Dear design office,

We are a small firm that builds rehabilitation equipment to order, mostly for university clinics. We need a treadmill gait trainer for people relearning to walk: a belt, a harness that carries part of the body weight, and powered leg frames that guide both legs. We expect to sell three a year.

Users are 150 to 190 cm tall and weigh up to 100 kg. The support must be adjustable from 10 kg to full body weight in steps of 2.5 kg or finer, and stay within 15% while the trunk moves 50 mm up and down at the assisted pace. The suspension must hold 2,000 N. If the legs give way, the harness must catch the user within 150 mm.

Assisted walking is slow, one stride in 5 s. Hips need 20° each way with 40 N m, knees 0 to 60° with 30 N m. The frames must yield when a user resists, and go limp on a stop. Emergency stops follow ISO 13850.

The belt runs at 0.1 to 6 km/h. Its walking area is at least 430 x 1,050 mm, no higher than 250 mm, because staff help people on. Handrails adjust from 750 to 950 mm above the belt and take 1,000 N down or 500 N sideways beside the user.

The machine gets 2.6 x 2.4 m of floor under a 2.8 m ceiling, and may weigh 500 kg. The rooms offer a 100 V, 15 A outlet with a C19 lead, and air at 0.8 MPa on G1/4. Our control computer connects through a 37-way D-sub.

Parts and labour should stay under 4.5 million yen, with hardly any tooling.

Our workshop machines, welds, bends sheet and prints plastics. Local suppliers cast, mould, coat, sew, cut by laser or water, wind springs and make circuit boards.

Kind regards

The designer's answer:

## What the user's body asks for

The 2,000 N on the harness is twice the heaviest user's weight, which covers a fall. A foot puts about 1,200 N on the deck. Hip joints lie at roughly 0.53 of stature, so 795 to 1,007 mm above the belt; thighs measure about 370 to 470 mm. The pelvis must be free to rise and sink.

## Three main choices

| Choice | Option | At the brief's limits | Verdict |
|---|---|---|---|
| Weight support | Spring | 50 mm of trunk moves about 95 mm of rope; 15% change needs 630 mm of stretch at every setting | too long |
| | Force-controlled winch | needs drive, load cell and a safe brake | too costly |
| | Weight stack | pull does not depend on travel | chosen |
| Leg drive | Geared servomotors | stiff through the gears, and their mass hangs on the hips | lose |
| | Air cylinders | 800 N at 0.5 MPa needs a 45 mm bore, with seal friction | lose |
| | Braided air muscles | 800 N from a 25 mm tube; soft, and limp when vented | chosen |
| Overhead frame | Portal | posts stand beside the user, where staff work | loses |
| | Column behind, with boom | sides stay open; the lever is 0.87 m | chosen |

The muscles and the stack also serve the price: they replace four gearboxes and a controlled hoist.

## Hanging the user

The rope runs from a hand winch round a sheave on the spreader, then back through the boom to the stack. At walking height the two falls are splayed and carry 1.9 times the rope's tension, or 1.66 times at 190 cm, where the harness hangs about 140 mm higher. A 100 kg user therefore needs 53 kg of weights, or 60 kg at that height. Nine blocks of 10 kg stand in the column and nine of 1 kg in a case behind it, so one small weight changes the support by 1.9 kg, or 2 kg at most.

The blocks, 106 x 128 mm, set the column at 125 x 150 x 6. At 2,000 N the 4 mm rope carries up to 2,000 / 1.66 = 1,200 N, less than a seventh of its 9 kN.

The stack travels 160 mm between buffers, so the trunk drops at most 160 / 1.66 = 96 mm plus some stretch. The hips can sink 120 mm, so the rope catches the user before the leg frames reach their stop. A switch just under the upper buffers then stops the machine.

The mast is 76 x 4 tube in S355. At its foot, 2,000 N x 0.866 m = 1.73 kN m gives 112 MPa. The rope's hole in the bend is weaker: about 160 MPa without counting the cheeks beside it. The user hangs 134 mm behind the front feet, inside the base, so no ballast is needed. The boom's flange reaches 2,678 mm, to keep the pulleys away from a tall user's harness; lifting the mast 100 mm out of its socket then leaves 22 mm under the ceiling.

## Letting the pelvis float

Two 300 mm links carry the hips, and let them sink 120 mm and rise 50. The orthosis weighs them down with an estimated 87 N m. A gas spring gives 1,250 N x 0.0586 m = 73 N m and a coil spring 55 N x 0.297 m = 16 N m. The coil spring pulls harder as the hips sink, just when the gas spring's lever shortens. A lead screw moves the whole group 100 mm down and 125 up.

## Turning hips and knees

Each leg has six muscles: a pair at the hip, a pair at the knee, and a long pair across both. Flexing is weakest with the hip 20° back: about 27 mm x 785 N + 39 mm x 630 N = 46 N m at a thigh length of 410 mm. Over all thigh lengths I estimate 40 N m at the hip and 37 at the knee.

The muscles lie 43, 78 and 113 mm beside the bar, to clear each other when swollen. Two of them tilt the hip joint with 800 N x (0.078 + 0.113) m = 153 N m. Even if the 25 mm pin took all of it, it would see 100 MPa. The joint turns in two tapered roller bearings, back to back, with a shim faced to length. Padded pins in arc slots stop the hip at -22 and +30°, the knee at 0 and 70°.

## Belt, deck and rails

Belt friction of about 0.35 x 1,200 = 420 N faces 13 N m / 0.026 m = 500 N from the drive. The 950 W motor turns 2,300 rpm; pulleys of 28 and 100 mm bring that to 6 km/h. Rollers of 50 mm keep the belt 225 mm above the floor.

The handrail is 32 x 3 tube on clamps 955 mm apart: 1,000 N beside the user gives 236 N m and 130 MPa. Sideways, 500 N at full height puts about 120 MPa on the post's slide at its holes.

## Making three a year

| Pieces | Material | Process |
|---|---|---|
| Base, column, treadmill frame | S235 | sawn sections and laser-cut plate, welded, painted |
| Mast, boom, spreader | S355 | tube, bent or sawn |
| Weights | S235 | sawn, faced, drilled |
| Leg frames, pelvis | 6061-T6 | milled |
| Slide and carrier plates | 6061-T6 | laser, painted |
| Joint pins, muscle studs | 42CrMo4 | turned |
| Muscle ends; rings | 6061-T6; copper | turned; swaged |
| Fixed rope pulleys | acetal | turned |
| Cabinet | DC01 | laser, bent |
| Deck | birch plywood | routed |
| Hood | ABS | vacuum-formed, 3° draft |
| End caps | PA12 | powder-printed |
| Harness | webbing, padded fabric | cut, sewn |

The hood needs a form, and the muscles' rings a swaging die. One leg channel serves thigh and shank on both sides, four per machine.

Bought: winch with load brake, gas spring, bearings, belt motor and drive, valve islands, safety relay, feet, knobs and buckles.

## Air, wiring and stopping

Air passes a filter regulator, tank and dump valve to twelve proportional valves. Twelve 6 mm hoses and four sensor leads hang in slack loops between cabinet and hips. Two stop buttons, the fall switch and a watchdog lie in both channels of the safety relay. A stop brakes the belt and vents the muscles; only the reset button permits a restart.

## Building and servicing

Weld and level the base, stack the weights, then lower the column over them. Fit winch, slide plate, mast and boom, then cabinet and treadmill. The mast leans forward until its guide tube is inside the hoop, then stands up and drops into its socket. Links, legs, muscles, rails, harness and ropes follow. Hatches in column and case give access to the rope ends.

## Check against the brief

- Support range and steps: met, about 6 kg to over 100 kg in steps of 2 kg at most.
- Support within 15%: to be tested. The changing splay takes 1% over the 50 mm for users of middle height; at 190 cm the rope's ratio falls from 1.66 to 1.54 when the trunk rises 25 mm, which takes 8%. Pulley friction comes on top. With the boom 150 mm lower, the splay alone would take 9%, and 14% and more for the tallest.
- 2,000 N: met in the frame, about 160 MPa in the mast and, from 1,000 N x 0.2 m, in the spreader; S355 yields at 355. Missed in the snap hooks, 1,000 N each: if the gate carries nothing, 1,000 N x 11 mm puts about 520 MPa on their 6 mm wire, and annealed 316 yields at about 205. Hooks rated for at least 1,000 N each must replace them, and are to be tested.
- Catch within 150 mm: to be tested. Stack and rope allow about 105 mm at most; the harness's own give comes on top.
- User height: met. Thighs set from 370 to 470 mm, hips from 810 to 910 + 125 = 1,035 mm, and the links rise 50 more; for the shortest user's 795 mm they sink 15. At 190 cm the hips stand at 1,007 mm plus shoes; a column 50 mm shorter would stop the slide plate at 985 mm, and leave hardly any rise for walking.
- Joint angles: met for each joint alone; with the hip 20° back and the knee bent 60°, the long front muscle is already taut. Torques and the 5 s stride: to be tested. The hip's estimate only just reaches the 40 N m asked; if it measures less, its muscles need longer levers or a larger bore.
- Yielding and limp on a stop: to be tested.
- Belt speed: to be tested under load. Area: met, 480 x 1,143 mm over the deck. Height: met, 225 mm.
- Handrails: met, 682 to 1,057 mm above the belt, and for 1,000 N down, with 130 MPa where S235 yields at 235. 500 N sideways is to be tested, as it also tries to tip the treadmill on its feet. With the user's weight in the harness, they cannot hold 500 N x 1.175 m = 588 N m alone, so two lugs tie the treadmill to the base. Even without the treadmill's weight, the far lug takes only 588 / 0.585 = 1,005 N. Its M8 screw, tightened with 18 N m, clamps with 11 kN and holds about 0.15 x 11 = 1.7 kN by friction; an M6 with 8 N m would hold just 1.0 kN.
- Room: met, 2,340 x 2,124 mm over switch, base and feet, 2,678 mm high.
- Mass: estimated at 390 to 450 kg, to be weighed.
- Supply: air, mains and computer connections met. 1,300 W is 13 A by power alone. The drive has power-factor correction: at a factor of 0.95 the machine draws 1,300 / (100 x 0.95) = 13.7 A; without it, at about 0.65, it would draw 1,300 / (100 x 0.65) = 20 A. The real mains current is to be tested.
- ISO 13850: circuit laid out for it, to be tested. The red button on the white cabinet still needs a yellow background, which isn't in the model yet.
- Price: not costed; parts and labour must be added up against the 4.5 million yen before release. Air muscles, the weight stack, shared parts and little tooling serve it.

Weak spots: at 6 km/h the stack's inertia disturbs the support strongly. Three of the ten-kilo blocks are reserve, and cost 30 kg; even a tall, heavy user, whose rope is splayed more, needs only 60 kg. The thin rope must be reset whenever the hips' height changes, and the knee muscles' studs moved with the thigh's length.

design.py (build123d, millimetres) builds the pieces and their assembly, and ends with product, the parts list, where each made piece names the folder of its shop programs. Its other words: bodies: what moves as one, the first standing still; joins: how the copies of a body hold; joints: a tree, each at 0 in the pose drawn; holds_by: the pair that keeps a setting, or hand, or load; stops: copies that meet at the end of a range; loops: pins that close a linkage; couples: gears, screws, belts and cables; followers: pushed along until they touch; springs: their two ends; cables: drawn only; order: each copy with the way it comes from, and how far; show: about six seconds of the product at work; carries: the load of its use; yearly: how many are made in a year; spec: the ratings, loads, sizes and flows of such a product; drives: what moves each axis; tools: tool points with their payload; unit: two parts of one bought reducer or screw. Part 1 of 6:

FILE: design.py
"""Gait trainer: treadmill, rope suspension and a two-leg orthosis on twelve air muscles.

x points to the user's left, y to the rear, z up; the origin lies on the floor under the front outrigger.
"""
import math
from functools import cache

from build123d import *


# ---------------------------------------------------------------- sizes

PITCH = {3: 0.5, 4: 0.7, 5: 0.8, 6: 1.0, 8: 1.25, 10: 1.5, 12: 1.75, 16: 2.0}
CLEAR = {3: 3.4, 4: 4.5, 5: 5.5, 6: 6.6, 8: 9, 10: 11, 12: 13.5, 16: 17.5}
LEAD_IN = 0.5
GLAND_HOLE = 16.5  # for the M16 thread of a gland or of the air inlet
VENT_D = 6.6  # vents of welded tubes
CLINCH = {4: (5.4, 7.9), 5: (6.4, 8.7)}  # hole and body of self-clinching nuts
WASHER_T = 1.6
CAP_T, THIN_WALL = 3, 2
PRESS, PLASTIC_PRESS = 0.02, 0.08  # interference in metal and in acetal

# Base
BASE_W, BASE_H, BASE_WALL = 50, 40, 3
BASE_LOW = 75
BASE_TOP = BASE_LOW + BASE_H
OUTRIGGER_L, OUTRIGGER_PITCH = 2044, 1300
BASE_RAIL_X, OUTER_FOOT_X, MID_FOOT_Y = 352, 987, 517
CROSS_W, CROSS_Y = 100, 835
SPINE_X = 135
BASE_PLATE_W, BASE_PLATE_Y, BASE_PLATE_T = 320, (790, 1430), 12
PLATE_TOP = BASE_TOP + BASE_PLATE_T
REAR_POST, REAR_POST_H, REAR_POST_Y = (75, 100), 175, 1370
FOOT_D, FOOT_H, FOOT_M = 150, 22, 16
SHORT_STUD, LONG_STUD = 105, 178

# Column
COLUMN_Y, COLUMN_W, COLUMN_D, COLUMN_WALL = 1000, 125, 150, 6
COLUMN_PLATE_T = 12
COLUMN_LOW, COLUMN_TOP = PLATE_TOP + COLUMN_PLATE_T, 1628
COLUMN_FRONT, COLUMN_BACK = COLUMN_Y - COLUMN_D / 2, COLUMN_Y + COLUMN_D / 2
COLUMN_FOOT, COLUMN_BOLTS = (200, 230), (82, 95)
WINDOW, WINDOW_Z = (85, 135), 238
PIN_SLOT_W, PIN_SLOT_Z = 14, (180, 1300)  # way of the selector pin
HATCH, HATCH_Z = (80, 160), 1475  # opening for the turning pulleys
HATCH_COVER, HATCH_SCREWS = (100, 200), (35, 89)
CHEEK_T, CHEEK_GAP = 4, 42
FORK_PLAY = 0.4  # room for the powder coat in a fork, whose screw then draws the cheeks onto the spacers
ROLLER_SLEEVE_L = CHEEK_GAP - FORK_PLAY
GUIDE_ROLLER_X, GUIDE_ROLLER_Z, GUIDE_ROLLER_PITCH = 126, 1545, 38
ROLLER_BLOCK = (70, 30)

# Counterweight: nine blocks of 10 kg in the column, nine weights of 1 kg in the case behind it
WEIGHT, WEIGHT_COUNT, WEIGHTS_LIFTED = (106, 128, 100), 9, 3
WEIGHT_ROD_D, WEIGHT_ROD_X, SELECTOR_D = 16, 35, 20
WEIGHT_HEAD_T, BUFFER_D, BUFFER_H = 20, 36, 20
WEIGHT_LIFT, WEIGHT_TRAVEL = 80, 160
HEAD_RAMP, FALL_SWITCH_Z, FALL_SWITCH_HOLE, FALL_SWITCH_SCREW = (7, 30), 1215, 14, 20  # the head presses a switch just under the buffers
PLUNGER_D, PLUNGER_OUT, PLUNGER_TRAVEL = 8, 6, 4
STACK_LOW = PLATE_TOP + BUFFER_H
STACK_TOP = STACK_LOW + WEIGHT_COUNT * WEIGHT[2]
PIN_HOLE, SELECTOR_HOLE = 8.5, 10  # for the 8 mm pin, in the weights and in their rod; the difference takes up the stack's height
SELECTOR_POINT, HEAD_FUNNEL = 5, 3  # cones that lead the rods into their holes
TRIM, TRIM_ROD_D, TRIM_HEAD_T, TRIM_FUNNEL = (40, 110, 33), 16, 12, 1.5
TRIM_GUIDE_D, TRIM_GUIDE_END, TRIM_GUIDES = 8, 6, ((12, -40), (-12, 40))
WEIGHT_EYE, TRIM_EYE, EYE_TOP = (10, 130), (6, 20), 4.1  # thread and shank of the eye bolts; their height in threads
EYE_SPACER_L = 95  # brings the main rope's eye within reach of the hatch
CASE_W, CASE_D, CASE_WALL, CASE_Y, CASE_Z = 50, 130, 2, 1315, (440, 1260)
CASE_PLUG_T, CASE_SCREW_Y, GUSSET_LAP = 12, (-25, 55), 25
CASE_WINDOW_W, CASE_WINDOW_Z = 34, (470, 1235)
CASE_HATCH, CASE_HATCH_Z, CASE_COVER, CASE_COVER_SCREWS = (80, 150), 820, (110, 180), (48, 83)  # the trim rope is inspected and renewed here
CASE_FRONT = CASE_Y - CASE_D / 2
TRIM_ROLLERS = ((1149, 1325), (1300, 1283))

# Mast and boom
MAST_D, MAST_WALL, MAST_BEND, BOOM_Z = 76, 4, 170, 2614
SOCKET_FLANGE, SOCKET_FLANGE_T, SOCKET_SCREWS = (120, 145), 12, (44, 56)
SOCKET_D, SOCKET_H, SOCKET_KNOB = 94, 100, 40
MAST_LOW = COLUMN_TOP + COLUMN_PLATE_T + SOCKET_FLANGE_T
ROPE_WAY_D = 60
HOOP_R, HOOP_ROD, HOOP_Z = 265, 12, 1738
FLANGE_Y, FLANGE_D, FLANGE_T, FLANGE_FLAT, FLANGE_BOLT = 753, 128, 12, 61, 37
BOOM_FRONT, BOOM_GUSSET_L = 130, 85
TIP_PULLEY, TIP_CHEEK_R, TIP_CHEEK_T = (76, 2577), 58, 5
FRONT_PULLEY, BACK_PULLEY, ASSIST_ROLLER = (274, 2495), (747, 2490), (747, 2409)
TOP_PULLEY, TURN_PULLEYS = (1086, 2578), ((1089, 1512), (1036, 1440))
BLOCK_W, BLOCK_END_R, FRONT_BLOCK_H, BOSS_D = 44, 18, 59, 30
GUIDE_SEAT = 38.6
GUIDE_Y, GUIDE_D, GUIDE_Z, STAY_Z = 1122, 42, (1570, 2375), (1800, 2330)
ROPE_D, THIN_ROPE_D = 4, 3
PULLEY_SIZE, TIP_PULLEY_SIZE, SHEAVE_SIZE = (80, 36), (100, 68), (64, 18)  # diameter, width
GROOVE_R, GROOVE_DEPTH, GROOVE_FLARE = 2.25, 6, 30  # the flanks take the rope's slant from the guide rollers
KEEPER_D, KEEPER_GAP = 8, 2  # rods beside the rims keep a slack rope in its groove
CIRCLIP = (31.4, 1.3)  # groove for a ring DIN 472 30
ROLLER_D, ROLLER_ROOT = 36, 27
SPACER_D, SPACER_BORE = 15, 10.2
EYE_TAB_R, EYE_TAB_H, EYE_TAB_T, EYE_D = 15, 16, 5, 14
TURNBUCKLE_L, TURNBUCKLE_LEAN, JAW = 168, 15, (EYE_TAB_T + FORK_PLAY, 13)
GRIP_UP, GRIP_L, GRIP_LOOP, GRIP_TAIL = 30, 25, 14, 120  # the thin rope is drawn through its grip to suit the height of the hips

# Winch
WINCH_PAD, WINCH_PAD_T, WINCH_PAD_Z = (124, 208), 12, 936
WINCH_SCREWS_Y, WINCH_SCREWS_Z = 48, (856, 1022)
DRUM, DRUM_R, CRANK_AXIS, CRANK_GRIP = (990, 940), 28, (1055, 899), (905, 750)
WINCH_RATIO = 4
REEVING = 1.9  # at walking height, where the two falls are splayed; it nears 2 as the harness is lowered
LIFT_RANGE = (-200, 1450)

# Spreader and harness
SHEAVE, SHEAVE_GAP = (134, 2285), 22
SPREADER_D, SPREADER_WALL, SPREADER_R, SPREADER_ANGLE, SPREADER_ARM, SPREADER_Z = 27, 3, 700, 11, 145, 2236
HOOK_ALONG = 73
HOOK_WIRE, HOOK_R, HOOK_L, HOOK_MOUTH = 6, 11, 44, (-12, 6)
RING_WIRE, RING_R = 8, 29
VEST, VEST_R, VEST_T, VEST_Y, VEST_Z = (330, 220), 85, 4, 80, (1305, 1505)
BAND_H, BAND_FOLD, TAPE_T, BUCKLE_WIRE, BUCKLE_X = 95, 16.5, 2, 4, 11
STRAP_T, STRAP_W, RISER_LEAN, RISER_NECK, RISER_KINK, RISER_L = 1.5, 38, 13.5, 40, 535, 738
ADJUSTER_DOWN, ADJUSTER_BAR, TAIL_OUT = 150, (34, 5), 30
# Ways of webbing in an adjuster, as (outward, downward) from its jaw: the free end that is drawn through, and the eye that is sewn round its bar
STRAP_TAIL = [(0, 10), (9, 26)]
STRAP_EYE = [(-1.7, 90), (-1.7, 58), (-4, 46), (-4, 30.75), (4, 30.75), (4, 46), (0, 64)]
LOOP_X, LOOP_Z, LOOP_R, LOOP_ADJUSTER_Z, LOOP_TAIL, LOOP_PAD = 52, (1085, 1350), 90, 1285, 150, (60, 6, 100)

# Parallelogram
SLIDE_PLATE_W, SLIDE_PLATE_T, SLIDE_PLATE_Z = 124, 10, (700, 1585)
SLIDE_SCREW_X, SLIDE_SCREW_Z, SLIDE_TRAVEL = 46, (1460, 1135, 845), (-100, 125)  # sets the height of the hips
SLIDE_KNOB_Z, HEIGHT_ROW, SPARE_HOLES_Z = (1535, 1485), range(1435, 1611, 25), (1094, 1111, 1434, 1451)
SLIDE_SLEEVE, SLIDE_FLANGE, SLIDE_PLAY = 9, (15, 2), 0.5  # the screws stay tight on sleeves, and the plate slides under their flanges
# A lead screw Tr16 x 4 beside the column lifts the slide plate and holds it at any height
LEAD_D, LEAD_PITCH, LEAD_Y, LEAD_NUT, LEAD_NUT_Z = 16, 4, 960, (30, 28), 1471
HEIGHT_PAD, HEIGHT_ARM_T, HEIGHT_ARM_W, HEIGHT_SCREW_Z = 10, 12, 18, (1415, 1450, 1485)
HEIGHT_ARM_Z = (1400, LEAD_NUT_Z + LEAD_NUT[1])  # the arm hangs from the nut, and stays under the column's head at the top of the travel
LEAD_X = -SLIDE_PLATE_W / 2 - HEIGHT_PAD - HEIGHT_ARM_T - LEAD_NUT[0] / 2
HANDWHEEL_D, HANDWHEEL_HUB, HANDWHEEL_PIN = 80, (26, 20), (4, 24)
SLIDE_FACE = COLUMN_FRONT - SLIDE_PLATE_T
LINK_L, LINK_W, LINK_H, LINK_ANGLE, LINK_SWING = 300, 40, 45, 10, (-23, 10)  # the hips sink 120 and rise 50
UPPER_PIVOT, LOWER_PIVOT = (880, 1358), (755, 1018)
BRACKET, BRACKET_SCREWS, EAR_T, EAR_GAP, EAR_H = (76, 135), (25, 52), 8, 44, 64
PIN_D, BUSH_D, BUSH_L, BUSH_FLANGE = 12, 15, 16, 1.5
STOP_ALONG, STOP_SLEEVE, STOP_FAN = 55, (24, EAR_GAP), (40, 64, 80)  # the lower link swings between two padded pins in its fork
CLEVIS_ALONG, CLEVIS_H, CLEVIS_W, CLEVIS_SCREW = 50, 22, 24, 20
GAS_FOOT, SHELF_T, SHELF_FRONT, SHELF_SCREW_Z = (850, 757), 8, 790, 780
GAS_D, GAS_ROD_D, GAS_BODY = 22, 10, (40, 400)
CARRIER_Y, CARRIER_Z, CARRIER_SCREW_Z = (415, 500), (1040, 1432), (1110, 1280, 1385)
CARRIER_SPINE_T = 20
# The coil spring shares the orthosis's weight with the gas spring: its pull grows as the hips sink and the gas spring's lever shortens
SPRING_D, SPRING_WIRE, SPRING_L, SPRING_LEAN = 25, 2.5, 250, 18
SPRING_COILS, SPRING_FREE = 48, 175  # the turnbuckle preloads it from this free length to SPRING_L, and it still pulls at the upper stop
SPRING_POST_H, ROPE_EYE_L, THIMBLE_L, FERRULE_L = 38, 95, 16, 45

# Pelvis and legs; sizes of a leg are measured from the middle of its bar, x outward
HIP_X, HIP_Y, HIP_Z, THIGH_L = 238, 62, 1135, 410
POSE = {"left": (1, 1, 0), "right": (-1, 6, 5)}  # side, hip flexion, knee flexion
HIP_RANGE, KNEE_RANGE = (-22, 30), (0, 70)
PELVIC_BAR, ARM_H, ARM_UP, ARM_SCREW, WIDTH_STEP = (570, 30, 50), 40, 57, 10, 20
BAR_SEAT, POST_SEAT, SEAT_PLAY, SEAT_FROM, SPINE_DOWEL_Z = 5, 3, 0.08, 195, 18  # grooves and dowels keep the hips' axes in line
BAR_T, BAR_W, POST_W, POST_H, HEAD_R = 25, 20, 40, 176, 34
CROSSBAR_SCREWS = [(y, z) for y in (-10, 10) for z in (122, 162)]  # they hold the crossbar against the muscles, which turn it to and fro
CROSSBAR_ARCH = 109  # the thigh plate's ears swing under the arch
SLOT_T, SLOT_W, CHANNEL_W, CHANNEL_FLOOR, CHANNEL_Z, LUG_R = 25.8, 20.4, 40, 9, (-265, -36), 31
PLATE_T, PLATE_R, PLATE_ARM, PLATE_EAR = 12, 47, 28, 24
PLATE_FACE = SLOT_T / 2 + PLATE_T
PLATE_SCREW_Y, PLATE_SCREW_Z = 15, (-55, -128, -250)
DOWEL_D, DOWEL_L, DOWEL_Z = 5, 16, -82
STOPPER_R, STOPPER_D, STOPPER_L, STOPPER_SLEEVE = 35, 8, 35, (14, 11)  # padded stop pin in an arc slot
INDEX_Z, INDEX_STEP, INDEX_PIN_D, INDEX_STUD = 180, 20, 8, 18
INDEX_PIN_Z = INDEX_Z + 1.5 * INDEX_STEP  # a pin through both walls carries the muscles' pull; the knob clamps the bar between two holes
COTTER_WIRE, COTTER_Z = 2, -CHANNEL_W - 1.1
THIGH_LENGTHS, SHANK_SHIFTS = range(370, 471, INDEX_STEP), range(-20, 61, INDEX_STEP)
THIGH_BAR_L, SHANK_BAR_Z = 320, (-370, -110)
# Two greased tapered roller bearings 32905 (ISO 355 2BD) stand back to back in each joint, and take the moment with which the muscles tilt it
JOINT_BEARING, JOINT_CUP_W, JOINT_PRESS = (25, 42, 12, 36), 9, 0.04
JOINT_CLIP_T, JOINT_GROOVE, JOINT_SHIM_D = 1.75, (44.5, 1.85), 29  # a ring DIN 472 42 lies between the cups, and a shim between the cones sets the preload
CUP_SPACER_BORE, CUP_SPACER_L = 38, 3  # on each side of the ring; the cages, which stand out of the cups, run between spacer and shim
CUP_GAP = JOINT_CLIP_T + 2 * CUP_SPACER_L
CONE_FACE = CUP_GAP / 2 + JOINT_BEARING[2]
POT_SCREW_Y, POT_SCREW_Z, POT_FACE, POT_BRACKET_T = 5, 57, 47, 2
PIN_FLANGE_D, PIN_HEAD_D, PIN_HEAD, POT_SET_X = 46, 20, 12, 32
CUFF_Z, ANKLE_CUFF_Z, CLAMP, CLAMP_GAP, CLAMP_SCREW, CLAMP_X = -150, -315, (30, 30, 40), 0.5, 11, -3
CUFF_ROW, ANKLE_ROW, ANKLE_HOLE_D = range(4), range(-1, 3), 5  # rows of threads for the clamps
STEM_T, STEM_W, STEM_RIB, RIB_ARC = 8, 20, 16, 60  # the rib spreads the joint's torque over the shell
THIGH_STEM, SHANK_STEM = (65, CHANNEL_W / 2), (185, BAR_W / 2)  # length, and how far behind the cuff's middle
THIGH_CUFF, SHANK_CUFF, CUFF_T, SHELL_T = (180, 140), (116, 72), 6, 2  # diameter, height
SHELL_ARC, THIGH_MOST, CALF_MOST = 70, 200, 130  # only a shallow saddle behind the limb is stiff; padding and straps open to these diameters
CUFF_ARC, THIGH_STRAP_W, SHANK_STRAP_W, STRAP_LOOP, STRAP_LAP = 359, 50, 25, -50, 65
THIGH_CUFF_X, SHANK_CUFF_X = 105, {"left": 108, "right": 130}

# Muscles lie in three planes beside the link, as far apart as they swell; anchors are (y, z) from the axis of the body that carries them
MUSCLE_PLANES = {"Short stud": 43, "Middle stud": 78, "Long stud": 113}
MUSCLES = {  # stud, upper body and anchor, lower body and anchor, length, bow of the left and of the right one in degrees
    "iliopsoas": ("Middle stud", "pelvis", (-35, 119), "thigh", (-90, -215), 300, (-12, -26)),
    "gluteus": ("Middle stud", "pelvis", (51, 112), "thigh", (90, -215), 300, (20, 20)),
    "vastus": ("Short stud", "thigh", (-56, 37), "shank", (-59, 1), 450, (-2, -2)),
    "biceps": ("Short stud", "thigh", (56, 37), "shank", (31, -46), 450, (-3, -3)),
    "rectus": ("Long stud", "pelvis", (-86, 148), "shank", (-69, -32), 600, (12, 3)),
    "hamstring": ("Long stud", "pelvis", (86, 148), "shank", (52, -64), 600, (19, 17)),
}
ANCHOR_ROW = [THIGH_L - length for length in THIGH_LENGTHS]  # the upper anchors of the knee's muscles have a hole for each length of the thigh
MUSCLE_D, BRAID_T, BLADDER_T = 25, 1, 2
MUSCLE_FORCE, MUSCLE_BAR = 800, 5
CONNECTOR_W, CONNECTOR_EYE, CONNECTOR_NECK, PORT_Z, PORT_FACE = 14, 10, 11, 16.5, 11.3
NECK_START, COLLAR_END, BRAID_SEAT_END, SPIGOT_END = 22, 27, 41, 52  # from the eye
BLADDER_SQUEEZE, BRAID_SQUEEZE = 0.4, 0.4
LOCK_BEAD, BRAID_BEADS, BEAD_R, BEAD_DEPTH = 24.5, (30.5, 37), 3, 0.8  # the swage locks the ring in the neck, and folds the braid into two round grooves
ROD_END_L, ROD_END_IN, ROD_END_OUT = 48, 15, 25  # the eyes on the shank swing 60 degrees, so they are rod ends: length, thread engaged, share of the muscle's length
RING_BLANK, RING_WALL, RING_BELL = (28, 1.4), 1.4, (0.5, 2.5)  # copper tube before the swage; its wall after it; the flare that spares the swelling braid
RING_BORE, BEAD_MIDDLE = MUSCLE_D - 2 * BRAID_SQUEEZE, MUSCLE_D / 2 - BRAID_T - BEAD_DEPTH + BEAD_R
STUD_AF, STUD_PLAY, STUD_RELIEF = 17, 0.6, 2.3
STUD_COLLAR, STUD_SHANK, STUD_PILOT, STUD_M, STUD_WASHER_T = (24, 6), 16, 14, 12, 2.5  # the middle and long studs are bolted through, with 60 N m on the nut
STUD_THREAD = (-PLATE_T - 1.5, -PLATE_T - STUD_WASHER_T - 16.5)
ELBOW_OUT, ELBOW_L, HOSE_D = 10, 17, 6

# Treadmill
RAIL_W, RAIL_H, RAIL_WALL, RAIL_X, RAIL_Y, RAIL_LOW = 40, 50, 3, 310, (-860, 757), 140
RAIL_TOP, RAIL_IN = RAIL_LOW + RAIL_H, RAIL_X - RAIL_W / 2
FRONT_TUBE_Y, TIE_H, TIE_Y = -836, 20, (-330, 130, 560)
FRONT_FOOT_Y, REAR_FOOT_Y, SLEEVE_D, SLEEVE_H = -775, 690, 32, 43
MOTOR_SHELF_Y, MOTOR_SHELF_Z, MOTOR_SHELF_T = (-816, -600), 157, 8
PAN_Y, PAN_LOW, PAN_T = (-668, -455), 100, 2
PAN_GLANDS_X, PAN_GLAND_Z, BELT_GAP = (-245, -205), 126, 5
ROLLER_Y, BELT_ROLLER_D, BELT_ROLLER_L, AXLE_D, AXLE_L = (-515, 735), 50, 570, 17, 650
ROLLER_END_D, CROWN_X = 49, (150, 245)  # the crown keeps the belt in the middle
ROLLER_BEARING = (17, 40, 12, 24.4)  # 6203
ROLLER_Z = RAIL_TOP + AXLE_D / 2
AXLE_STOP, RIVET_NUT = (25, 12, 15), (9, 12)
BELT_W, BELT_T, BELT_WANDER = 480, 2, 10
MOTOR, MOTOR_D, MOTOR_X, MOTOR_SCREWS, MOTOR_SLOT = (-710, 250), 108, (-40, 190), (45, 68), 8  # the belt is taut in the middle of the slots
FLYWHEEL_D, FLYWHEEL_X, MOTOR_PULLEY_D, ROLLER_PULLEY_D = 150, (215, 235), 28, 100
PULLEY_X, DRIVE_BELT = (263, 285), (18.7, 2)
RIBS, RIB_PITCH, RIB_ANGLE, RIB_DEPTH, RIB_ROOT = 8, 2.34, 40, 2, 0.5  # grooves for a belt of profile PJ, ISO 9982
HUB_D, FLYWHEEL_HUB, PULLEY_HUB = 44, 13, 18
DRIVE_AT, RESISTOR_AT, CONTACTOR_X, CONTACTOR_Y = (-168, -690), (-150, -620), (-110, -32), -790
CUSHION, CUSHION_Y = (30, 8), (-305, 530)
DECK_W, DECK_T, DECK_Y, DECK_SCREW_Y = 654, 25, (-455, 700), (-150, 10, 170, 330, 490)
DECK_LOW = RAIL_TOP + CUSHION[1]
DECK_TOP = DECK_LOW + DECK_T
NIP_GUARD = (494, 25, 18)
TIE_LUG, TIE_LUG_Z, TIE_LUG_SLOT, TIE_NUT = (30, 5), (77, 180), 6, (11, 15)  # two lugs bolt the treadmill to the front outrigger, so that a push on the handrail cannot tip it
TIE_LUG_X = RAIL_IN - TIE_LUG[0] / 2
TREAD_X, TREAD_Y, TREAD_T, TREAD_LOW = (BELT_W / 2 + BELT_WANDER, 333), (-440, 698), 3, 200
TREAD_TOP = DECK_TOP + TREAD_T
COVER_Y, COVER_SCREW = -255, 30
LUG_T, LUG_TOP = 5, 212
END_CAP_Y, END_CAP_TOP, END_CAP_SCREW_Y = (701, 776), 231, 711
HOOD_W, HOOD_Y, HOOD_LOW, HOOD_WALL, HOOD_DRAFT = 670, (-872, -443), 185, 3, 3
HOOD_SHOULDER, NOSE_X, NOSE_Y = (268, 239), (-290, 20), -905
HOOD_SCREW_Z, HOOD_SIDE_SCREW_Y, HOOD_FRONT_SCREW_X, NOSE_SCREW_X = 215, -657, 84, -204
INLET_AT, INLET_HOLE, SWITCH_AT, SWITCH_HOLE = (-115, 230), (56, 28), (-40, 224), (20, 36)

# Parallel bars
POST_X, POST_Y, POST_FOOT, POST_FOOT_T = 287, (-365, 590), (80, 100), 10
POST_SCREWS = (RAIL_X - POST_X, 36)
POST_D, POST_WALL, POST_TOP = 40, 4, 775
COLLAR_D, COLLAR_Z, POST_KNOB_Z = 50, (765, 795), 785
SLIDE_D, SLIDE_Z, SLIDE_PITCH, SLIDE_HOLES = 30, (460, 1003), 25, 17
POST_HEAD_D, POST_HEAD_H, RAIL_ARM_D, RAIL_ARM_Z, RAIL_ARM_X = 38, 45, 20, 1025, (258, 438)
HANDRAIL_D, HANDRAIL_WALL, HANDRAIL_X, HANDRAIL_Y, HANDRAIL_Z = 32, 3, 410, (-490, 690), 1082
RAIL_CLAMP_R, RAIL_CLAMP_T = 23, 36
KNOB_STUD, DIMPLE, DIMPLE_ROW = 25, 3, (0, 20)  # the second dimple sets the rail further out, away from the muscles
STOP_BOX, STOP_BOX_Y, STOP_BOX_SCREW = (62, 50, 52), -240, 24  # the user's stop, on the right handrail

# Valve cabinet
CABINET_W, CABINET_D, CABINET_Z, CABINET_T, CABINET_LIP = 500, 200, (165, 1365), 2, 25
CABINET_X, CABINET_Y = -(COLUMN_W + CABINET_W) / 2, 1035
CABINET_SCREW_Y, CABINET_SCREW_Z = (-70, 10), (300, 760, 1250)
PANEL_SPLIT, PANEL_SCREW_X = 1000, 238
DOOR_SCREW_Z, PANEL_SCREW_Z = (200, 590, 970), (1030, 1335)
BULKHEAD_AT, BULKHEAD_PITCH, BULKHEAD_SCREW = (30, 1070), 20, 135
STOP_AT, RESET_AT, LEAD_GLAND_AT = (-15, 1337), (28, 1300), (-140, 1070)
DOOR_RIB, DOOR_RIB_X, DOOR_RIB_SCREW, DOOR_RIB_Z = (60, 14), 67, 15, (283, 453, 623)
FLOOR_GLANDS_X, AIR_INLET_Z, SOCKET_Z = (25, 70, 115), 470, 760
EARTH_STUDS = {"mains": (215, 520), "door": (190, 780), "panel": (190, 1110)}
UNITS = {  # place on the back wall from the cabinet's middle, and half the distance between the two screws
    "Valve manifold": ([(0, 1170), (0, 920)], 110), "Air tank": ([(-20, 300)], 120), "Filter regulator": ([(-130, 470)], 15),
    "Dump valve": ([(-20, 470)], 15), "Power supply": ([(130, 600)], 55), "Safety relay": ([(-130, 620)], 14), "Watchdog relay": ([(-60, 650)], 12),
}
VALVE_PITCH = 55
BOARD, BOARD_AT, BOARD_UP = (130, 90, 1.6), (0, 760), 10
BOARD_HOLES = [(s * x, y) for s in (1, -1) for x, y in ((60, 40), (60, -40), (36, -8))] + [(0, 22)]
BOARD_PLUGS = {
    "left hip": (-42, 36), "left knee": (-14, 36), "right hip": (14, 36), "right knee": (42, 36), "left valves": (-24, 12), "right valves": (24, 12),
    "computer": (0, -8), "watchdog": (-48, -22), "safety relay": (-40, -36), "treadmill": (-8, -36), "supply": (44, -36),
}

# ---------------------------------------------------------------- helpers

X, Y, Z = Vector(1, 0, 0), Vector(0, 1, 0), Vector(0, 0, 1)
SIDES = (1, -1)
ON = (Align.CENTER, Align.CENTER, Align.MIN)
SUB = Mode.SUBTRACT
TOP_VIEW, SIDE_VIEW, FRONT_VIEW = Plane.XY, Plane.YZ, Plane.XZ


def sin(degrees):
    return math.sin(math.radians(degrees))


def cos(degrees):
    return math.cos(math.radians(degrees))


def tan(degrees):
    return math.tan(math.radians(degrees))


def corners(a, b):
    """Four places, a and b to each side."""
    return [(i * a, j * b) for i in SIDES for j in SIDES]


def facing(way, points, frame=Location()):
    """Places whose z axis points that way."""
    return [frame * Plane(p, z_dir=way).location for p in points]


def block(x, y, z, mode=Mode.ADD):
    """A box between three pairs of limits."""
    with Locations((min(x), min(y), min(z))):
        Box(*(abs(b - a) for a, b in (x, y, z)), align=Align.MIN, mode=mode)


def rod(way, d, length, points, mode=Mode.ADD):
    """Cylinders that start at the points and run that way."""
    with Locations(*facing(way, points)):
        Cylinder(d / 2, length, align=ON, mode=mode)


def drill(way, d, depth, points):
    rod(way, d, depth, points, SUB)


def lead_in(way, d, points, c=LEAD_IN):
    """Chamfers the mouths of holes that run that way."""
    with Locations(*facing(way, points)):
        Cone(d / 2 + c, d / 2, c, align=ON, mode=SUB)


def pin_holes(d, t, points):
    """Holes through a plate that is t thick about x = 0, at (y, z), chamfered on both faces."""
    drill(X, d, t, [(-t / 2, *at) for at in points])
    for s in SIDES:
        lead_in(-X * s, d, [(s * t / 2, *at) for at in points])


def tap(way, m, depth, points):
    """Blind threads, with the core hole three pitches deeper."""
    drill(way, m, depth, points)
    drill(way, m - PITCH[m], depth + 3 * PITCH[m], points)


def outline(points):
    """A polygon through (u, v), or (u, v, corner radius)."""
    with BuildSketch() as s:
        Polygon(*[p[:2] for p in points], align=None)
        for p in points:
            if len(p) > 2:
                fillet(s.vertices().sort_by_distance((p[0], p[1], 0))[0], p[2])
    return s.sketch


def oblong(u, v, r=0, at=(0, 0)):
    with BuildSketch() as s, Locations(at):
        RectangleRounded(u, v, r) if r else Rectangle(u, v)
    return s.sketch


def box_section(u, v, wall):
    """Rectangular hollow section, with an outer corner radius of two walls."""
    with BuildSketch() as s:
        RectangleRounded(u, v, 2 * wall)
        RectangleRounded(u - 2 * wall, v - 2 * wall, wall, mode=SUB)
    return s.sketch


def disc(d):
    with BuildSketch() as s:
        Circle(d / 2)
    return s.sketch


def annulus(outer, inner):
    with BuildSketch() as s:
        Circle(outer / 2)
        Circle(inner / 2, mode=SUB)
    return s.sketch


def hexagon(across):
    with BuildSketch() as s:
        RegularPolygon(across / 2, 6, major_radius=False)
    return s.sketch


def folded(points, t, r):
    """The section of a sheet t thick whose middle runs through the points, bent to the inside radius r, or to a point's own."""
    way, radii = [Vector(*p[:2]) for p in points], [p[2] if len(p) > 2 else r for p in points]
    normals = [Z.cross(b - a).normalized() for a, b in zip(way, way[1:])]
    faces = []
    for side in SIDES:
        face = [tuple(way[0] + normals[0] * side * t / 2)[:2]]
        for p, inside, a, b in zip(way[1:], radii[1:], normals, normals[1:]):
            corner = p + (a + b) * (side * t / 2 / (1 + a.dot(b)))
            face.append((corner.X, corner.Y, inside if a.cross(b).Z * side > 0 else inside + t))
        faces.append(face + [tuple(way[-1] + normals[-1] * side * t / 2)[:2]])
    return outline(faces[1] + faces[0][::-1])


def slab(view, sketch, span, mode=Mode.ADD):
    """Extrudes a sketch, drawn in that view, between two values of the third coordinate."""
    axis = Vector(*map(abs, view.z_dir))
    extrude(Pos(axis * min(span)) * (view * sketch), abs(span[1] - span[0]), dir=axis, mode=mode)


def turned(points, mode=Mode.ADD):
    """Revolves a half section of (radius, z) about z."""
    revolve(FRONT_VIEW * outline(points), Axis.Z, mode=mode)


def around(width):
    return (-width / 2, width / 2)


def lollipop(radius, width, length, blend):
    """A round head on a bar that runs length along v."""
    with BuildSketch() as s:
        Circle(radius)
        with Locations((0, length / 2)):
            Rectangle(width, abs(length))
        fillet([v for v in s.vertices() if abs(abs(v.X) - width / 2) < 0.01 and 0 < v.Y / length < 0.99], blend)
    return s.sketch


def arm(a, b, width):
    """A bar with round ends between two points."""
    with BuildSketch() as s:
        SlotCenterPoint((Vector(*a) + Vector(*b)) / 2, b, width)
    return s.sketch


def teardrop(a, ra, b, rb):
    """The outline round two circles."""
    lean = math.degrees(math.asin((ra - rb) / math.dist(a, b)))
    run = math.degrees(math.atan2(b[1] - a[1], b[0] - a[0]))
    on = lambda c, r, angle: (c[0] + r * cos(run + angle), c[1] + r * sin(run + angle))
    with BuildSketch() as s:
        with BuildLine():
            ThreePointArc(on(a, ra, 90 - lean), on(a, ra, 180), on(a, ra, lean - 90))
            Line(on(a, ra, lean - 90), on(b, rb, lean - 90))
            ThreePointArc(on(b, rb, lean - 90), on(b, rb, 0), on(b, rb, 90 - lean))
            Line(on(b, rb, 90 - lean), on(a, ra, 90 - lean))
        make_face()
    return s.sketch


def blended(sketches, r):
    """The sketches as one, with its sharp inside corners rounded for a cutter."""
    with BuildSketch() as s:
        add(sketches)
        edges = s.face().outer_wire().order_edges()
        sharp = [b @ 0 for a, b in zip(edges, [*edges[1:], edges[0]]) if (a % 1).cross(b % 0).length > 0.01]
        for corner in sharp:
            fillet(s.vertices().sort_by_distance(corner)[0], r)
    return s.sketch


def link_end(pivot):
    """The forward pin of a parallelogram link."""
    return (pivot[0] - LINK_L * cos(LINK_ANGLE), pivot[1] + LINK_L * sin(LINK_ANGLE))


def anchors(body, stud):
    """The holes for one kind of stud in pelvis, thigh or shank, as (y, z)."""
    holes = [b for kind, _, _, lower, b, *_ in MUSCLES.values() if (lower, kind) == (body, stud)]
    for kind, upper, (y, z), lower, *_ in MUSCLES.values():
        if (upper, kind) == (body, stud):
            holes += [(y, z + up) for up in (ANCHOR_ROW if lower == "shank" else [0])]
    return holes


def rod_end_out(muscle):
    return ROD_END_OUT * (MUSCLES[muscle][3] == "shank")


def cut_length(muscle):
    return MUSCLES[muscle][5] - rod_end_out(muscle)


def hood_face(low, z):
    """How far out the hood's skirt stands at height z, if its rim stands at low."""
    return low - math.copysign((z - HOOD_LOW) * tan(HOOD_DRAFT), low)


# ---------------------------------------------------------------- base


@cache
def make_outrigger():
    with BuildPart() as p:
        slab(SIDE_VIEW, box_section(BASE_W, BASE_H, BASE_WALL), around(OUTRIGGER_L))
        drill(Z, CLEAR[FOOT_M], BASE_WALL, [(s * x, 0, -BASE_H / 2) for s in SIDES for x in (BASE_RAIL_X, OUTER_FOOT_X)])
        drill(Y, TIE_NUT[0], BASE_WALL, [(s * TIE_LUG_X, -BASE_W / 2, 0) for s in SIDES])
    return p.part


@cache
def make_outrigger_cap():
    with BuildPart() as p:
        slab(SIDE_VIEW, oblong(BASE_W, BASE_H, 2 * BASE_WALL), around(CAP_T))
    return p.part


@cache
def make_base_rail():
    with BuildPart() as p:
        slab(FRONT_VIEW, box_section(BASE_W, BASE_H, BASE_WALL), (BASE_W / 2, OUTRIGGER_PITCH - BASE_W / 2))
        drill(Z, CLEAR[FOOT_M], BASE_WALL, [(0, MID_FOOT_Y, -BASE_H / 2)])
    return p.part


@cache
def make_base_cross_tube():
    with BuildPart() as p:
        slab(SIDE_VIEW, box_section(CROSS_W, BASE_H, BASE_WALL), around(2 * BASE_RAIL_X - BASE_W))
        drill(Z, VENT_D, BASE_WALL, [(0, 0, -BASE_H / 2)])
    return p.part


@cache
def make_base_spine():
    length = OUTRIGGER_PITCH - BASE_W / 2 - CROSS_Y - CROSS_W / 2
    with BuildPart() as p:
        slab(FRONT_VIEW, box_section(BASE_W, BASE_H, BASE_WALL), (0, length))
        drill(Z, VENT_D, BASE_WALL, [(0, length / 2, -BASE_H / 2)])
    return p.part


@cache
def make_base_plate():
    front, back = (y - COLUMN_Y for y in BASE_PLATE_Y)
    with BuildPart() as p:
        slab(TOP_VIEW, oblong(BASE_PLATE_W, back - front, 15, (0, (front + back) / 2)), (0, BASE_PLATE_T))
        drill(Z, 12, BASE_PLATE_T, corners(*COLUMN_BOLTS))
        drill(Z, CLEAR[8], BASE_PLATE_T, [(s * WEIGHT_ROD_X, 0) for s in SIDES] + [(0, REAR_POST_Y - COLUMN_Y)])
    return p.part


@cache
def make_rear_post():
    with BuildPart() as p:
        slab(TOP_VIEW, box_section(*REAR_POST, BASE_WALL), (0, REAR_POST_H))
    return p.part


@cache
def make_rear_post_cap():
    with BuildPart() as p:
        slab(TOP_VIEW, oblong(*REAR_POST, 2 * BASE_WALL), (0, CAP_T))
    return p.part


# ---------------------------------------------------------------- column and counterweight


@cache
def make_column():
    """Its origin lies on the floor under its axis."""
    side, back, wall = COLUMN_W / 2, COLUMN_D / 2, COLUMN_WALL
    with BuildPart() as p:
        slab(TOP_VIEW, box_section(COLUMN_W, COLUMN_D, wall), (COLUMN_LOW, COLUMN_TOP))
        slab(SIDE_VIEW, oblong(*WINDOW, 7, (0, WINDOW_Z)), (side - wall, side), SUB)
        slab(FRONT_VIEW, arm((0, PIN_SLOT_Z[0]), (0, PIN_SLOT_Z[1]), PIN_SLOT_W), (back - wall, back), SUB)
        slab(FRONT_VIEW, oblong(*HATCH, 7, (0, HATCH_Z)), (back - wall, back), SUB)
        drill(-Y, 6, wall, [(x, back, HATCH_Z + z) for x, z in corners(*HATCH_SCREWS)])
        drill(Y, 6, wall, [(s * SLIDE_SCREW_X, -back, z) for s in SIDES for z in SLIDE_SCREW_Z])
        drill(Y, 6, wall, [(0, -back, z) for z in HEIGHT_ROW])
        drill(X, 6, wall, [(-side, CABINET_Y - COLUMN_Y + y, z) for y in CABINET_SCREW_Y for z in CABINET_SCREW_Z])
        drill(X, FALL_SWITCH_HOLE, wall, [(-side, 0, FALL_SWITCH_Z)])
        drill(X, 5, wall, [(-side, s * FALL_SWITCH_SCREW, FALL_SWITCH_Z) for s in SIDES])
    return p.part


@cache
def make_column_foot():
    with BuildPart() as p:
        slab(TOP_VIEW, oblong(*COLUMN_FOOT, 15), (0, COLUMN_PLATE_T))
        slab(TOP_VIEW, oblong(COLUMN_W - 2 * COLUMN_WALL, COLUMN_D - 2 * COLUMN_WALL, COLUMN_WALL), (0, COLUMN_PLATE_T), SUB)
        drill(Z, CLEAR[12], COLUMN_PLATE_T, corners(*COLUMN_BOLTS))
    return p.part


@cache
def make_column_head():
    """Its ear carries the lead screw."""
    rods, screw_y, t = [(s * WEIGHT_ROD_X, 0) for s in SIDES], LEAD_Y - COLUMN_Y, COLUMN_PLATE_T
    with BuildPart() as p:
        slab(TOP_VIEW, oblong(COLUMN_W, COLUMN_D, 2 * COLUMN_WALL), (0, t))
        slab(TOP_VIEW, arm((0, screw_y), (LEAD_X, screw_y), 40), (0, t))
        drill(Z, 10, t, corners(*SOCKET_SCREWS))
        drill(Z, WEIGHT_ROD_D + 0.5, t, rods)
        lead_in(Z, WEIGHT_ROD_D + 0.5, rods, HEAD_FUNNEL)
        drill(Z, BUSH_D, t, [(LEAD_X, screw_y)])
        lead_in(-Z, BUSH_D, [(LEAD_X, screw_y, t)])
    return p.part


@cache
def make_winch_pad():
    """Its origin lies on the floor under the column's side."""
    with BuildPart() as p:
        slab(SIDE_VIEW, oblong(*WINCH_PAD, 8, (0, WINCH_PAD_Z)), (0, WINCH_PAD_T))
        drill(X, 8, WINCH_PAD_T, [(0, s * WINCH_SCREWS_Y, z) for s in SIDES for z in WINCH_SCREWS_Z])
    return p.part


@cache
def make_roller_block():
    out = GUIDE_ROLLER_X - ROLLER_SLEEVE_L / 2 - COLUMN_W / 2
    with BuildPart() as p:
        block((0, out), around(ROLLER_BLOCK[0]), around(ROLLER_BLOCK[1]))
        tap(-X, 10, 20, [(out, s * GUIDE_ROLLER_PITCH / 2, 0) for s in SIDES])
    return p.part


@cache
def make_upper_gusset():
    """Its origin is its lower corner on the column."""
    rollers = [(y - COLUMN_BACK, z - CASE_Z[1]) for y, z in TRIM_ROLLERS]
    tip = rollers[1][0] + 18
    with BuildPart() as p:
        slab(SIDE_VIEW, outline([(0, 0), (tip, 0), (tip, 34, 12), (85, 113, 10), (0, 113)]), around(CHEEK_T))
        drill(X, CLEAR[10], CHEEK_T, [(-CHEEK_T / 2, y, z) for y, z in rollers])
    return p.part


@cache
def make_lower_gusset():
    reach = CASE_FRONT - COLUMN_BACK
    with BuildPart() as p:
        slab(SIDE_VIEW, outline([(0, -105), (70, -105, 10), (reach, -10), (reach + GUSSET_LAP, 0), (reach + GUSSET_LAP, 25), (0, 25)]), around(CHEEK_T))
    return p.part


@cache
def make_weight_case():
    height, hatch, (sill, lintel) = CASE_Z[1] - CASE_Z[0], CASE_HATCH_Z - CASE_Z[0], (z - CASE_Z[0] for z in CASE_WINDOW_Z)
    with BuildPart() as p:
        slab(TOP_VIEW, box_section(CASE_W, CASE_D, CASE_WALL), (0, height))
        slab(FRONT_VIEW, oblong(CASE_WINDOW_W, lintel - sill, 7, (0, (sill + lintel) / 2)), (-CASE_D / 2, CASE_WALL - CASE_D / 2), SUB)
        slab(FRONT_VIEW, arm((0, 25), (0, CASE_PLUG_T + WEIGHT_COUNT * TRIM[2] + WEIGHT_TRAVEL), PIN_SLOT_W), (CASE_D / 2 - CASE_WALL, CASE_D / 2), SUB)
        slab(SIDE_VIEW, oblong(*CASE_HATCH, 7, (0, hatch)), (-CASE_W / 2, CASE_WALL - CASE_W / 2), SUB)
        drill(X, 3, CASE_WALL, [(-CASE_W / 2, y, hatch + z) for y, z in corners(*CASE_COVER_SCREWS)])
        for s in SIDES:
            drill(-X * s, CLEAR[5], CASE_WALL, [(s * CASE_W / 2, y, z) for y in CASE_SCREW_Y for z in (CASE_PLUG_T / 2, height - CASE_PLUG_T / 2)])
    return p.part


@cache
def make_case_cover():
    with BuildPart() as p:
        slab(SIDE_VIEW, oblong(*CASE_COVER, 6), (-CASE_WALL, 0))
        drill(-X, CLEAR[3], CASE_WALL, [(0, y, z) for y, z in corners(*CASE_COVER_SCREWS)])
    return p.part


@cache
def make_case_plug():
    width, depth = CASE_W - 2 * CASE_WALL - 0.4, CASE_D - 2 * CASE_WALL - 1
    with BuildPart() as p:
        slab(TOP_VIEW, oblong(width, depth, 4), around(CASE_PLUG_T))
        drill(Z, 10.5, CASE_PLUG_T, [(0, 0, -CASE_PLUG_T / 2)])
        drill(Z, TRIM_GUIDE_END + 0.2, CASE_PLUG_T, [(*at, -CASE_PLUG_T / 2) for at in TRIM_GUIDES])
        for s in SIDES:
            tap(-X * s, 5, 10, [(s * width / 2, y, 0) for y in CASE_SCREW_Y])
    return p.part


@cache
def make_weight_block():
    w, d, h = WEIGHT
    with BuildPart() as p:
        block(around(w), around(d), (0, h))
        drill(Z, WEIGHT_ROD_D + 1.5, h, [(s * WEIGHT_ROD_X, 0) for s in SIDES])
        drill(Z, SELECTOR_D + 2, h, [(0, 0)])
        drill(-Y, PIN_HOLE, d, [(0, d / 2, h / 2)])
    return p.part


@cache
def make_weight_head():
    """A ramp on either end leads the fall switch's plunger onto its side."""
    side, (high, angle) = WEIGHT[0] / 2, HEAD_RAMP
    with BuildPart() as p:
        slab(TOP_VIEW, oblong(WEIGHT[0], 60, 10), (0, WEIGHT_HEAD_T))
        for s in SIDES:
            slab(FRONT_VIEW, outline([(s * side, WEIGHT_HEAD_T - high), (s * side, WEIGHT_HEAD_T), (s * (side - high * tan(angle)), WEIGHT_HEAD_T)]), around(WEIGHT[1]), SUB)
        drill(Z, WEIGHT_ROD_D + 0.5, WEIGHT_HEAD_T, [(s * WEIGHT_ROD_X, 0) for s in SIDES])
        drill(Z, CLEAR[10], WEIGHT_HEAD_T, [(0, 0)])
    return p.part


@cache
def make_eye_spacer():
    with BuildPart() as p:
        slab(TOP_VIEW, annulus(SPACER_D, CLEAR[WEIGHT_EYE[0]]), (0, EYE_SPACER_L))
    return p.part


def selector(d, step, short):
    """A pointed rod that hangs from z = 0 through a stack, with a hole for the pin in each weight."""
    r, low = d / 2, short - WEIGHT_COUNT * step
    with BuildPart() as p:
        turned([(0, low), (r - SELECTOR_POINT, low), (r, low + SELECTOR_POINT), (r, 0), (0, 0)])
        drill(Y, SELECTOR_HOLE, d, [(0, -r, -(k + 0.5) * step) for k in range(WEIGHT_COUNT)])
    return p.part


@cache
def make_selector_rod():
    with BuildPart() as p:
        add(selector(SELECTOR_D, WEIGHT[2], 20))
        tap(-Z, WEIGHT_EYE[0], 20, [(0, 0)])
    return p.part


@cache
def make_weight_rod():
    with BuildPart() as p:
        rod(Z, WEIGHT_ROD_D, COLUMN_TOP + COLUMN_PLATE_T - 1 - PLATE_TOP, [(0, 0)])
        tap(Z, 8, 16, [(0, 0)])
    return p.part


@cache
def make_buffer():
    with BuildPart() as p:
        slab(TOP_VIEW, annulus(BUFFER_D, WEIGHT_ROD_D + 0.5), (0, BUFFER_H))
    return p.part


@cache
def make_trim_weight():
    w, d, h = TRIM
    with BuildPart() as p:
        block(around(w), around(d), (0, h))
        drill(Z, TRIM_ROD_D + 1.5, h, [(0, 0)])
        lead_in(-Z, TRIM_ROD_D + 1.5, [(0, 0, h)], TRIM_FUNNEL)
        drill(Z, TRIM_GUIDE_D + 1, h, TRIM_GUIDES)
        drill(-Y, PIN_HOLE, d, [(0, d / 2, h / 2)])
    return p.part


@cache
def make_trim_rod():
    with BuildPart() as p:
        add(selector(TRIM_ROD_D, TRIM[2], 4))
        drill(-Z, TRIM_EYE[0], TRIM[2] / 2, [(0, 0)])
    return p.part


@cache
def make_trim_head():
    """Rests on the top weight, where it sets the rod's holes to the stack, and runs on the guides."""
    with BuildPart() as p:
        slab(TOP_VIEW, oblong(*TRIM[:2], 5), (0, TRIM_HEAD_T))
        drill(Z, TRIM_GUIDE_D + 0.5, TRIM_HEAD_T, TRIM_GUIDES)
        drill(Z, CLEAR[TRIM_EYE[0]], TRIM_HEAD_T, [(0, 0)])
    return p.part


@cache
def make_trim_guide():
    """Stands between its shoulders, with an end in each plug of the case."""
    r, end, tip, c = TRIM_GUIDE_D / 2, TRIM_GUIDE_END / 2, CASE_PLUG_T - 2, LEAD_IN
    top = CASE_Z[1] - CASE_Z[0] - 2 * CASE_PLUG_T
    with BuildPart() as p:
        turned([(0, -tip), (end - c, -tip), (end, c - tip), (end, 0), (r, 0), (r, top), (end, top), (end, top + tip - c), (end - c, top + tip), (0, top + tip)])
    return p.part

@cache
def make_hatch_cover():
    low, high = TURN_PULLEYS[1][1] - 21 - HATCH_Z, TURN_PULLEYS[0][1] + PULLEY_SIZE[0] / 2 + 4 - HATCH_Z
    with BuildPart() as p:
        slab(FRONT_VIEW, oblong(*HATCH_COVER, 6), (0, CHEEK_T))
        block(around(CHEEK_GAP + 2 * CHEEK_T + 0.4), (0, CHEEK_T), (low, high), SUB)
        drill(Y, CLEAR[6], CHEEK_T, [(x, 0, z) for x, z in corners(*HATCH_SCREWS)])
    return p.part


@cache
def make_turn_cheek():
    """Carries the two pulleys that lead the rope into the column; its origin is the outer one."""
    y, z = (b - a for a, b in zip(*TURN_PULLEYS))
    with BuildPart() as p:
        slab(SIDE_VIEW, outline([(y - 20, z - 21, 12), (20, z - 21, 12), (20, 20, 12), (y - 20, 20, 12)]), around(CHEEK_T))
        drill(X, CLEAR[10], CHEEK_T, [(-CHEEK_T / 2, 0, 0), (-CHEEK_T / 2, y, z)])
    return p.part


# ---------------------------------------------------------------- mast, boom and pulleys


@cache
def make_socket_flange():
    with BuildPart() as p:
        slab(TOP_VIEW, oblong(*SOCKET_FLANGE, 10), (0, SOCKET_FLANGE_T))
        drill(Z, CLEAR[10], SOCKET_FLANGE_T, corners(*SOCKET_SCREWS))
    return p.part


@cache
def make_mast_socket():
    bore = MAST_D / 2 + 0.25
    with BuildPart() as p:
        turned([(bore, 0), (SOCKET_D / 2, 0), (SOCKET_D / 2, SOCKET_H), (bore + 1, SOCKET_H), (bore, SOCKET_H - 1)])
        drill(-X, 8, 10, [(SOCKET_D / 2, 0, SOCKET_KNOB)])
    return p.part


@cache
def make_hoop():
    with BuildPart() as p:
        Torus(HOOP_R, HOOP_ROD / 2)
    return p.part


@cache
def make_hoop_spoke():
    with BuildPart() as p:
        rod(Z, HOOP_ROD, HOOP_R - HOOP_ROD / 2 - SOCKET_D / 2 - 0.1, [(0, 0)])
    return p.part


def tab(hole):
    r, t = EYE_TAB_R, EYE_TAB_T
    with BuildPart() as p:
        block(around(2 * r), around(t), (0, EYE_TAB_H))
        rod(Y, 2 * r, t, [(0, -t / 2, EYE_TAB_H)])
        drill(Y, hole, t, [(0, -t / 2, EYE_TAB_H)])
    return p.part


@cache
def make_eye_tab():
    return tab(EYE_D)


@cache
def make_anchor_tab():
    return tab(CLEAR[6])


MAST_RISE, MAST_REACH = BOOM_Z - MAST_LOW, COLUMN_Y - FLANGE_Y - FLANGE_T


def rope_radius(size):
    """Where the main rope's middle runs on a pulley."""
    return size[0] / 2 - GROOVE_DEPTH + ROPE_D / 2


# The rope leaves the bend through the middle of its hole, at this angle from the horizontal
MAST_ROPE_HOLE = 30
MAST_ROPE_ANGLE = round(math.degrees(math.asin((TOP_PULLEY[1] + rope_radius(PULLEY_SIZE) + 1.5 - BOOM_Z + MAST_BEND) / (MAST_BEND + (MAST_D - MAST_WALL) / 2))))


@cache
def make_mast():
    out = Y * cos(MAST_ROPE_ANGLE) + Z * sin(MAST_ROPE_ANGLE)
    tube, knee = Rot(0, 0, -90) * annulus(MAST_D, MAST_D - 2 * MAST_WALL), Vector(0, -MAST_BEND, MAST_RISE - MAST_BEND)
    with BuildPart() as p:
        slab(TOP_VIEW, tube, (0, knee.Z))
        revolve(Pos(0, 0, knee.Z) * tube, Axis(knee, X), 90)
        extrude(Plane((0, knee.Y, MAST_RISE), x_dir=X, z_dir=-Y) * tube, MAST_REACH - MAST_BEND)
        drill(-X, 8.5, 8, [(MAST_D / 2, 0, SOCKET_KNOB)])
        drill(-out, MAST_ROPE_HOLE, 12, [knee + out * (MAST_BEND + MAST_D / 2)])
    return p.part


@cache
def make_boom_flange():
    with BuildPart() as p:
        slab(FRONT_VIEW, annulus(FLANGE_D, ROPE_WAY_D), around(FLANGE_T))
        block(around(FLANGE_D), around(FLANGE_T), (-FLANGE_D, -FLANGE_FLAT), SUB)
        drill(Y, CLEAR[10], FLANGE_T, [(x, -FLANGE_T / 2, z) for x, z in corners(FLANGE_BOLT, FLANGE_BOLT)])
    return p.part


@cache
def make_mast_cheek():
    """Stands on the outside of the mast's bend; its origin is the pulley's axle."""
    beside = math.sqrt((MAST_D / 2) ** 2 - (CHEEK_GAP / 2) ** 2) + 0.1
    centre = (COLUMN_Y - MAST_BEND - TOP_PULLEY[0], BOOM_Z - MAST_BEND - TOP_PULLEY[1])
    front = centre[0] + MAST_BEND + beside
    with BuildPart() as p:
        slab(SIDE_VIEW, outline([(front, -178), (54, -178, 25), (54, 42, 40), (-121, 48, 8), (-146, 22), (front - 30, centre[1]), (front, centre[1])]), around(CHEEK_T))
        drill(X, 2 * (MAST_BEND + beside), CHEEK_T, [(-CHEEK_T / 2, *centre)])
        drill(X, CLEAR[10], CHEEK_T, [(-CHEEK_T / 2, 0, 0)])
    return p.part


@cache
def make_guide_tube():
    length = GUIDE_Z[1] - GUIDE_Z[0]
    with BuildPart() as p:
        slab(TOP_VIEW, annulus(GUIDE_D, GUIDE_D - 2 * THIN_WALL), (0, length))
        drill(-Z, GUIDE_SEAT, 12, [(0, 0, length)])
    return p.part


@cache
def make_guide_stay():
    with BuildPart() as p:
        block(around(CHEEK_T), (MAST_D / 2, GUIDE_Y - COLUMN_Y - GUIDE_D / 2), around(40))
    return p.part


@cache
def make_rope_bush():
    plug = (GUIDE_SEAT + PLASTIC_PRESS) / 2
    with BuildPart() as p:
        turned([(8, -10), (plug - 1, -10), (plug, -9), (plug, 0), (24, 0), (24, 10), (22, 12), (10, 12), (8, 10)])
    return p.part


@cache
def make_boom():
    with BuildPart() as p:
        slab(FRONT_VIEW, annulus(MAST_D, MAST_D - 2 * MAST_WALL), (0, FLANGE_Y - FLANGE_T - BOOM_FRONT))
    return p.part


@cache
def make_boom_gusset():
    """Under the boom; its origin is the corner between boom and flange."""
    deep = FLANGE_FLAT - MAST_D / 2
    with BuildPart() as p:
        slab(SIDE_VIEW, outline([(0, 0), (-BOOM_GUSSET_L, 0), (-BOOM_GUSSET_L, -4), (-16, -deep), (0, -deep)]), around(CHEEK_T))
    return p.part


@cache
def make_tip_cheek():
    """Its origin is the pulley's axle."""
    r = TIP_CHEEK_R
    with BuildPart() as p:
        slab(SIDE_VIEW, outline([(-r, 0), (115, 12, 6), (115, 62, 6), (-r, 42, 8)]), around(TIP_CHEEK_T))
        rod(X, 2 * r, TIP_CHEEK_T, [(-TIP_CHEEK_T / 2, 0, 0)])
        drill(X, CLEAR[10], TIP_CHEEK_T, [(-TIP_CHEEK_T / 2, 0, 0)])
    return p.part


BOSS_L = BOOM_Z - MAST_D / 2 - FRONT_PULLEY[1] - FRONT_BLOCK_H


@cache
def make_hanger_boss():
    with BuildPart() as p:
        rod(Z, BOSS_D, BOSS_L, [(0, 0)])
    return p.part


def stirrup(axles):
    """A U of strip that hangs from z = 0, with axle holes at those depths."""
    half, low = (CHEEK_GAP + CHEEK_T) / 2, -max(axles) - BLOCK_END_R
    with BuildPart() as p:
        slab(FRONT_VIEW, folded([(-half, low), (-half, -CHEEK_T / 2), (half, -CHEEK_T / 2), (half, low)], CHEEK_T, CHEEK_T), around(BLOCK_W))
        fillet(p.edges().filter_by(Axis.X).group_by(Axis.Z)[0], BLOCK_END_R)
        drill(X, CLEAR[10], 2 * half + CHEEK_T, [(-half - CHEEK_T / 2, 0, -z) for z in axles])
    return p.part


@cache
def make_front_block():
    return stirrup([FRONT_BLOCK_H])


@cache
def make_rear_block():
    return stirrup([BOOM_Z - FLANGE_FLAT - z for _, z in (BACK_PULLEY, ASSIST_ROLLER)])


def pulley(d, width, plastic):
    """A rope pulley, with a seat for one bearing 6200 at its middle; in plastic a ring keeps the bearing."""
    r, w, seat, c = d / 2, width / 2, (30 - (PLASTIC_PRESS if plastic else PRESS)) / 2, LEAD_IN
    apex = r - GROOVE_DEPTH + GROOVE_R - GROOVE_R / sin(GROOVE_FLARE)
    mouth = (r + 1 - apex) * tan(GROOVE_FLARE)
    with BuildPart() as p:
        turned([(12, -w), (r - c, -w), (r, c - w), (r, w - c), (r - c, w), (seat + c, w), (seat, w - c), (seat, -4.5), (12, -4.5)])
        revolve(FRONT_VIEW * outline([(apex, 0, GROOVE_R), (r + 1, -mouth), (r + 1, mouth)]), Axis.Z, mode=SUB)
        if plastic:
            drill(Z, *CIRCLIP, [(0, 0, 4.5)])
    return p.part


@cache
def make_pulley():
    return pulley(*PULLEY_SIZE, plastic=True)


@cache
def make_tip_pulley():
    return pulley(*TIP_PULLEY_SIZE, plastic=True)


@cache
def make_sheave():
    return pulley(*SHEAVE_SIZE, plastic=False)


def keeper(length):
    with BuildPart() as p:
        rod(Z, KEEPER_D, length, [(0, 0, -length / 2)])
    return p.part


@cache
def make_rope_keeper():
    return keeper(CHEEK_GAP)


@cache
def make_tip_keeper():
    return keeper(MAST_D)


def spacer(length):
    with BuildPart() as p:
        slab(TOP_VIEW, annulus(SPACER_D, SPACER_BORE), (0, length))
    return p.part


@cache
def make_pulley_spacer():
    return spacer((CHEEK_GAP - FORK_PLAY - 9) / 2)


@cache
def make_tip_spacer():
    return spacer((MAST_D - FORK_PLAY - 9) / 2)


@cache
def make_sheave_spacer():
    return spacer((SHEAVE_GAP - FORK_PLAY - 9) / 2)


@cache
def make_roller_sleeve():
    return spacer(ROLLER_SLEEVE_L)


@cache
def make_guide_roller():
    r, w, c = ROLLER_D / 2, CHEEK_GAP / 2 - 0.5, LEAD_IN
    with BuildPart() as p:
        turned([(SPACER_D / 2 + 0.1, -w), (r - c, -w), (r, c - w), (r, w - c), (r - c, w), (SPACER_D / 2 + 0.1, w)])
        Torus(ROLLER_ROOT / 2 + 6, 6, mode=SUB)
    return p.part
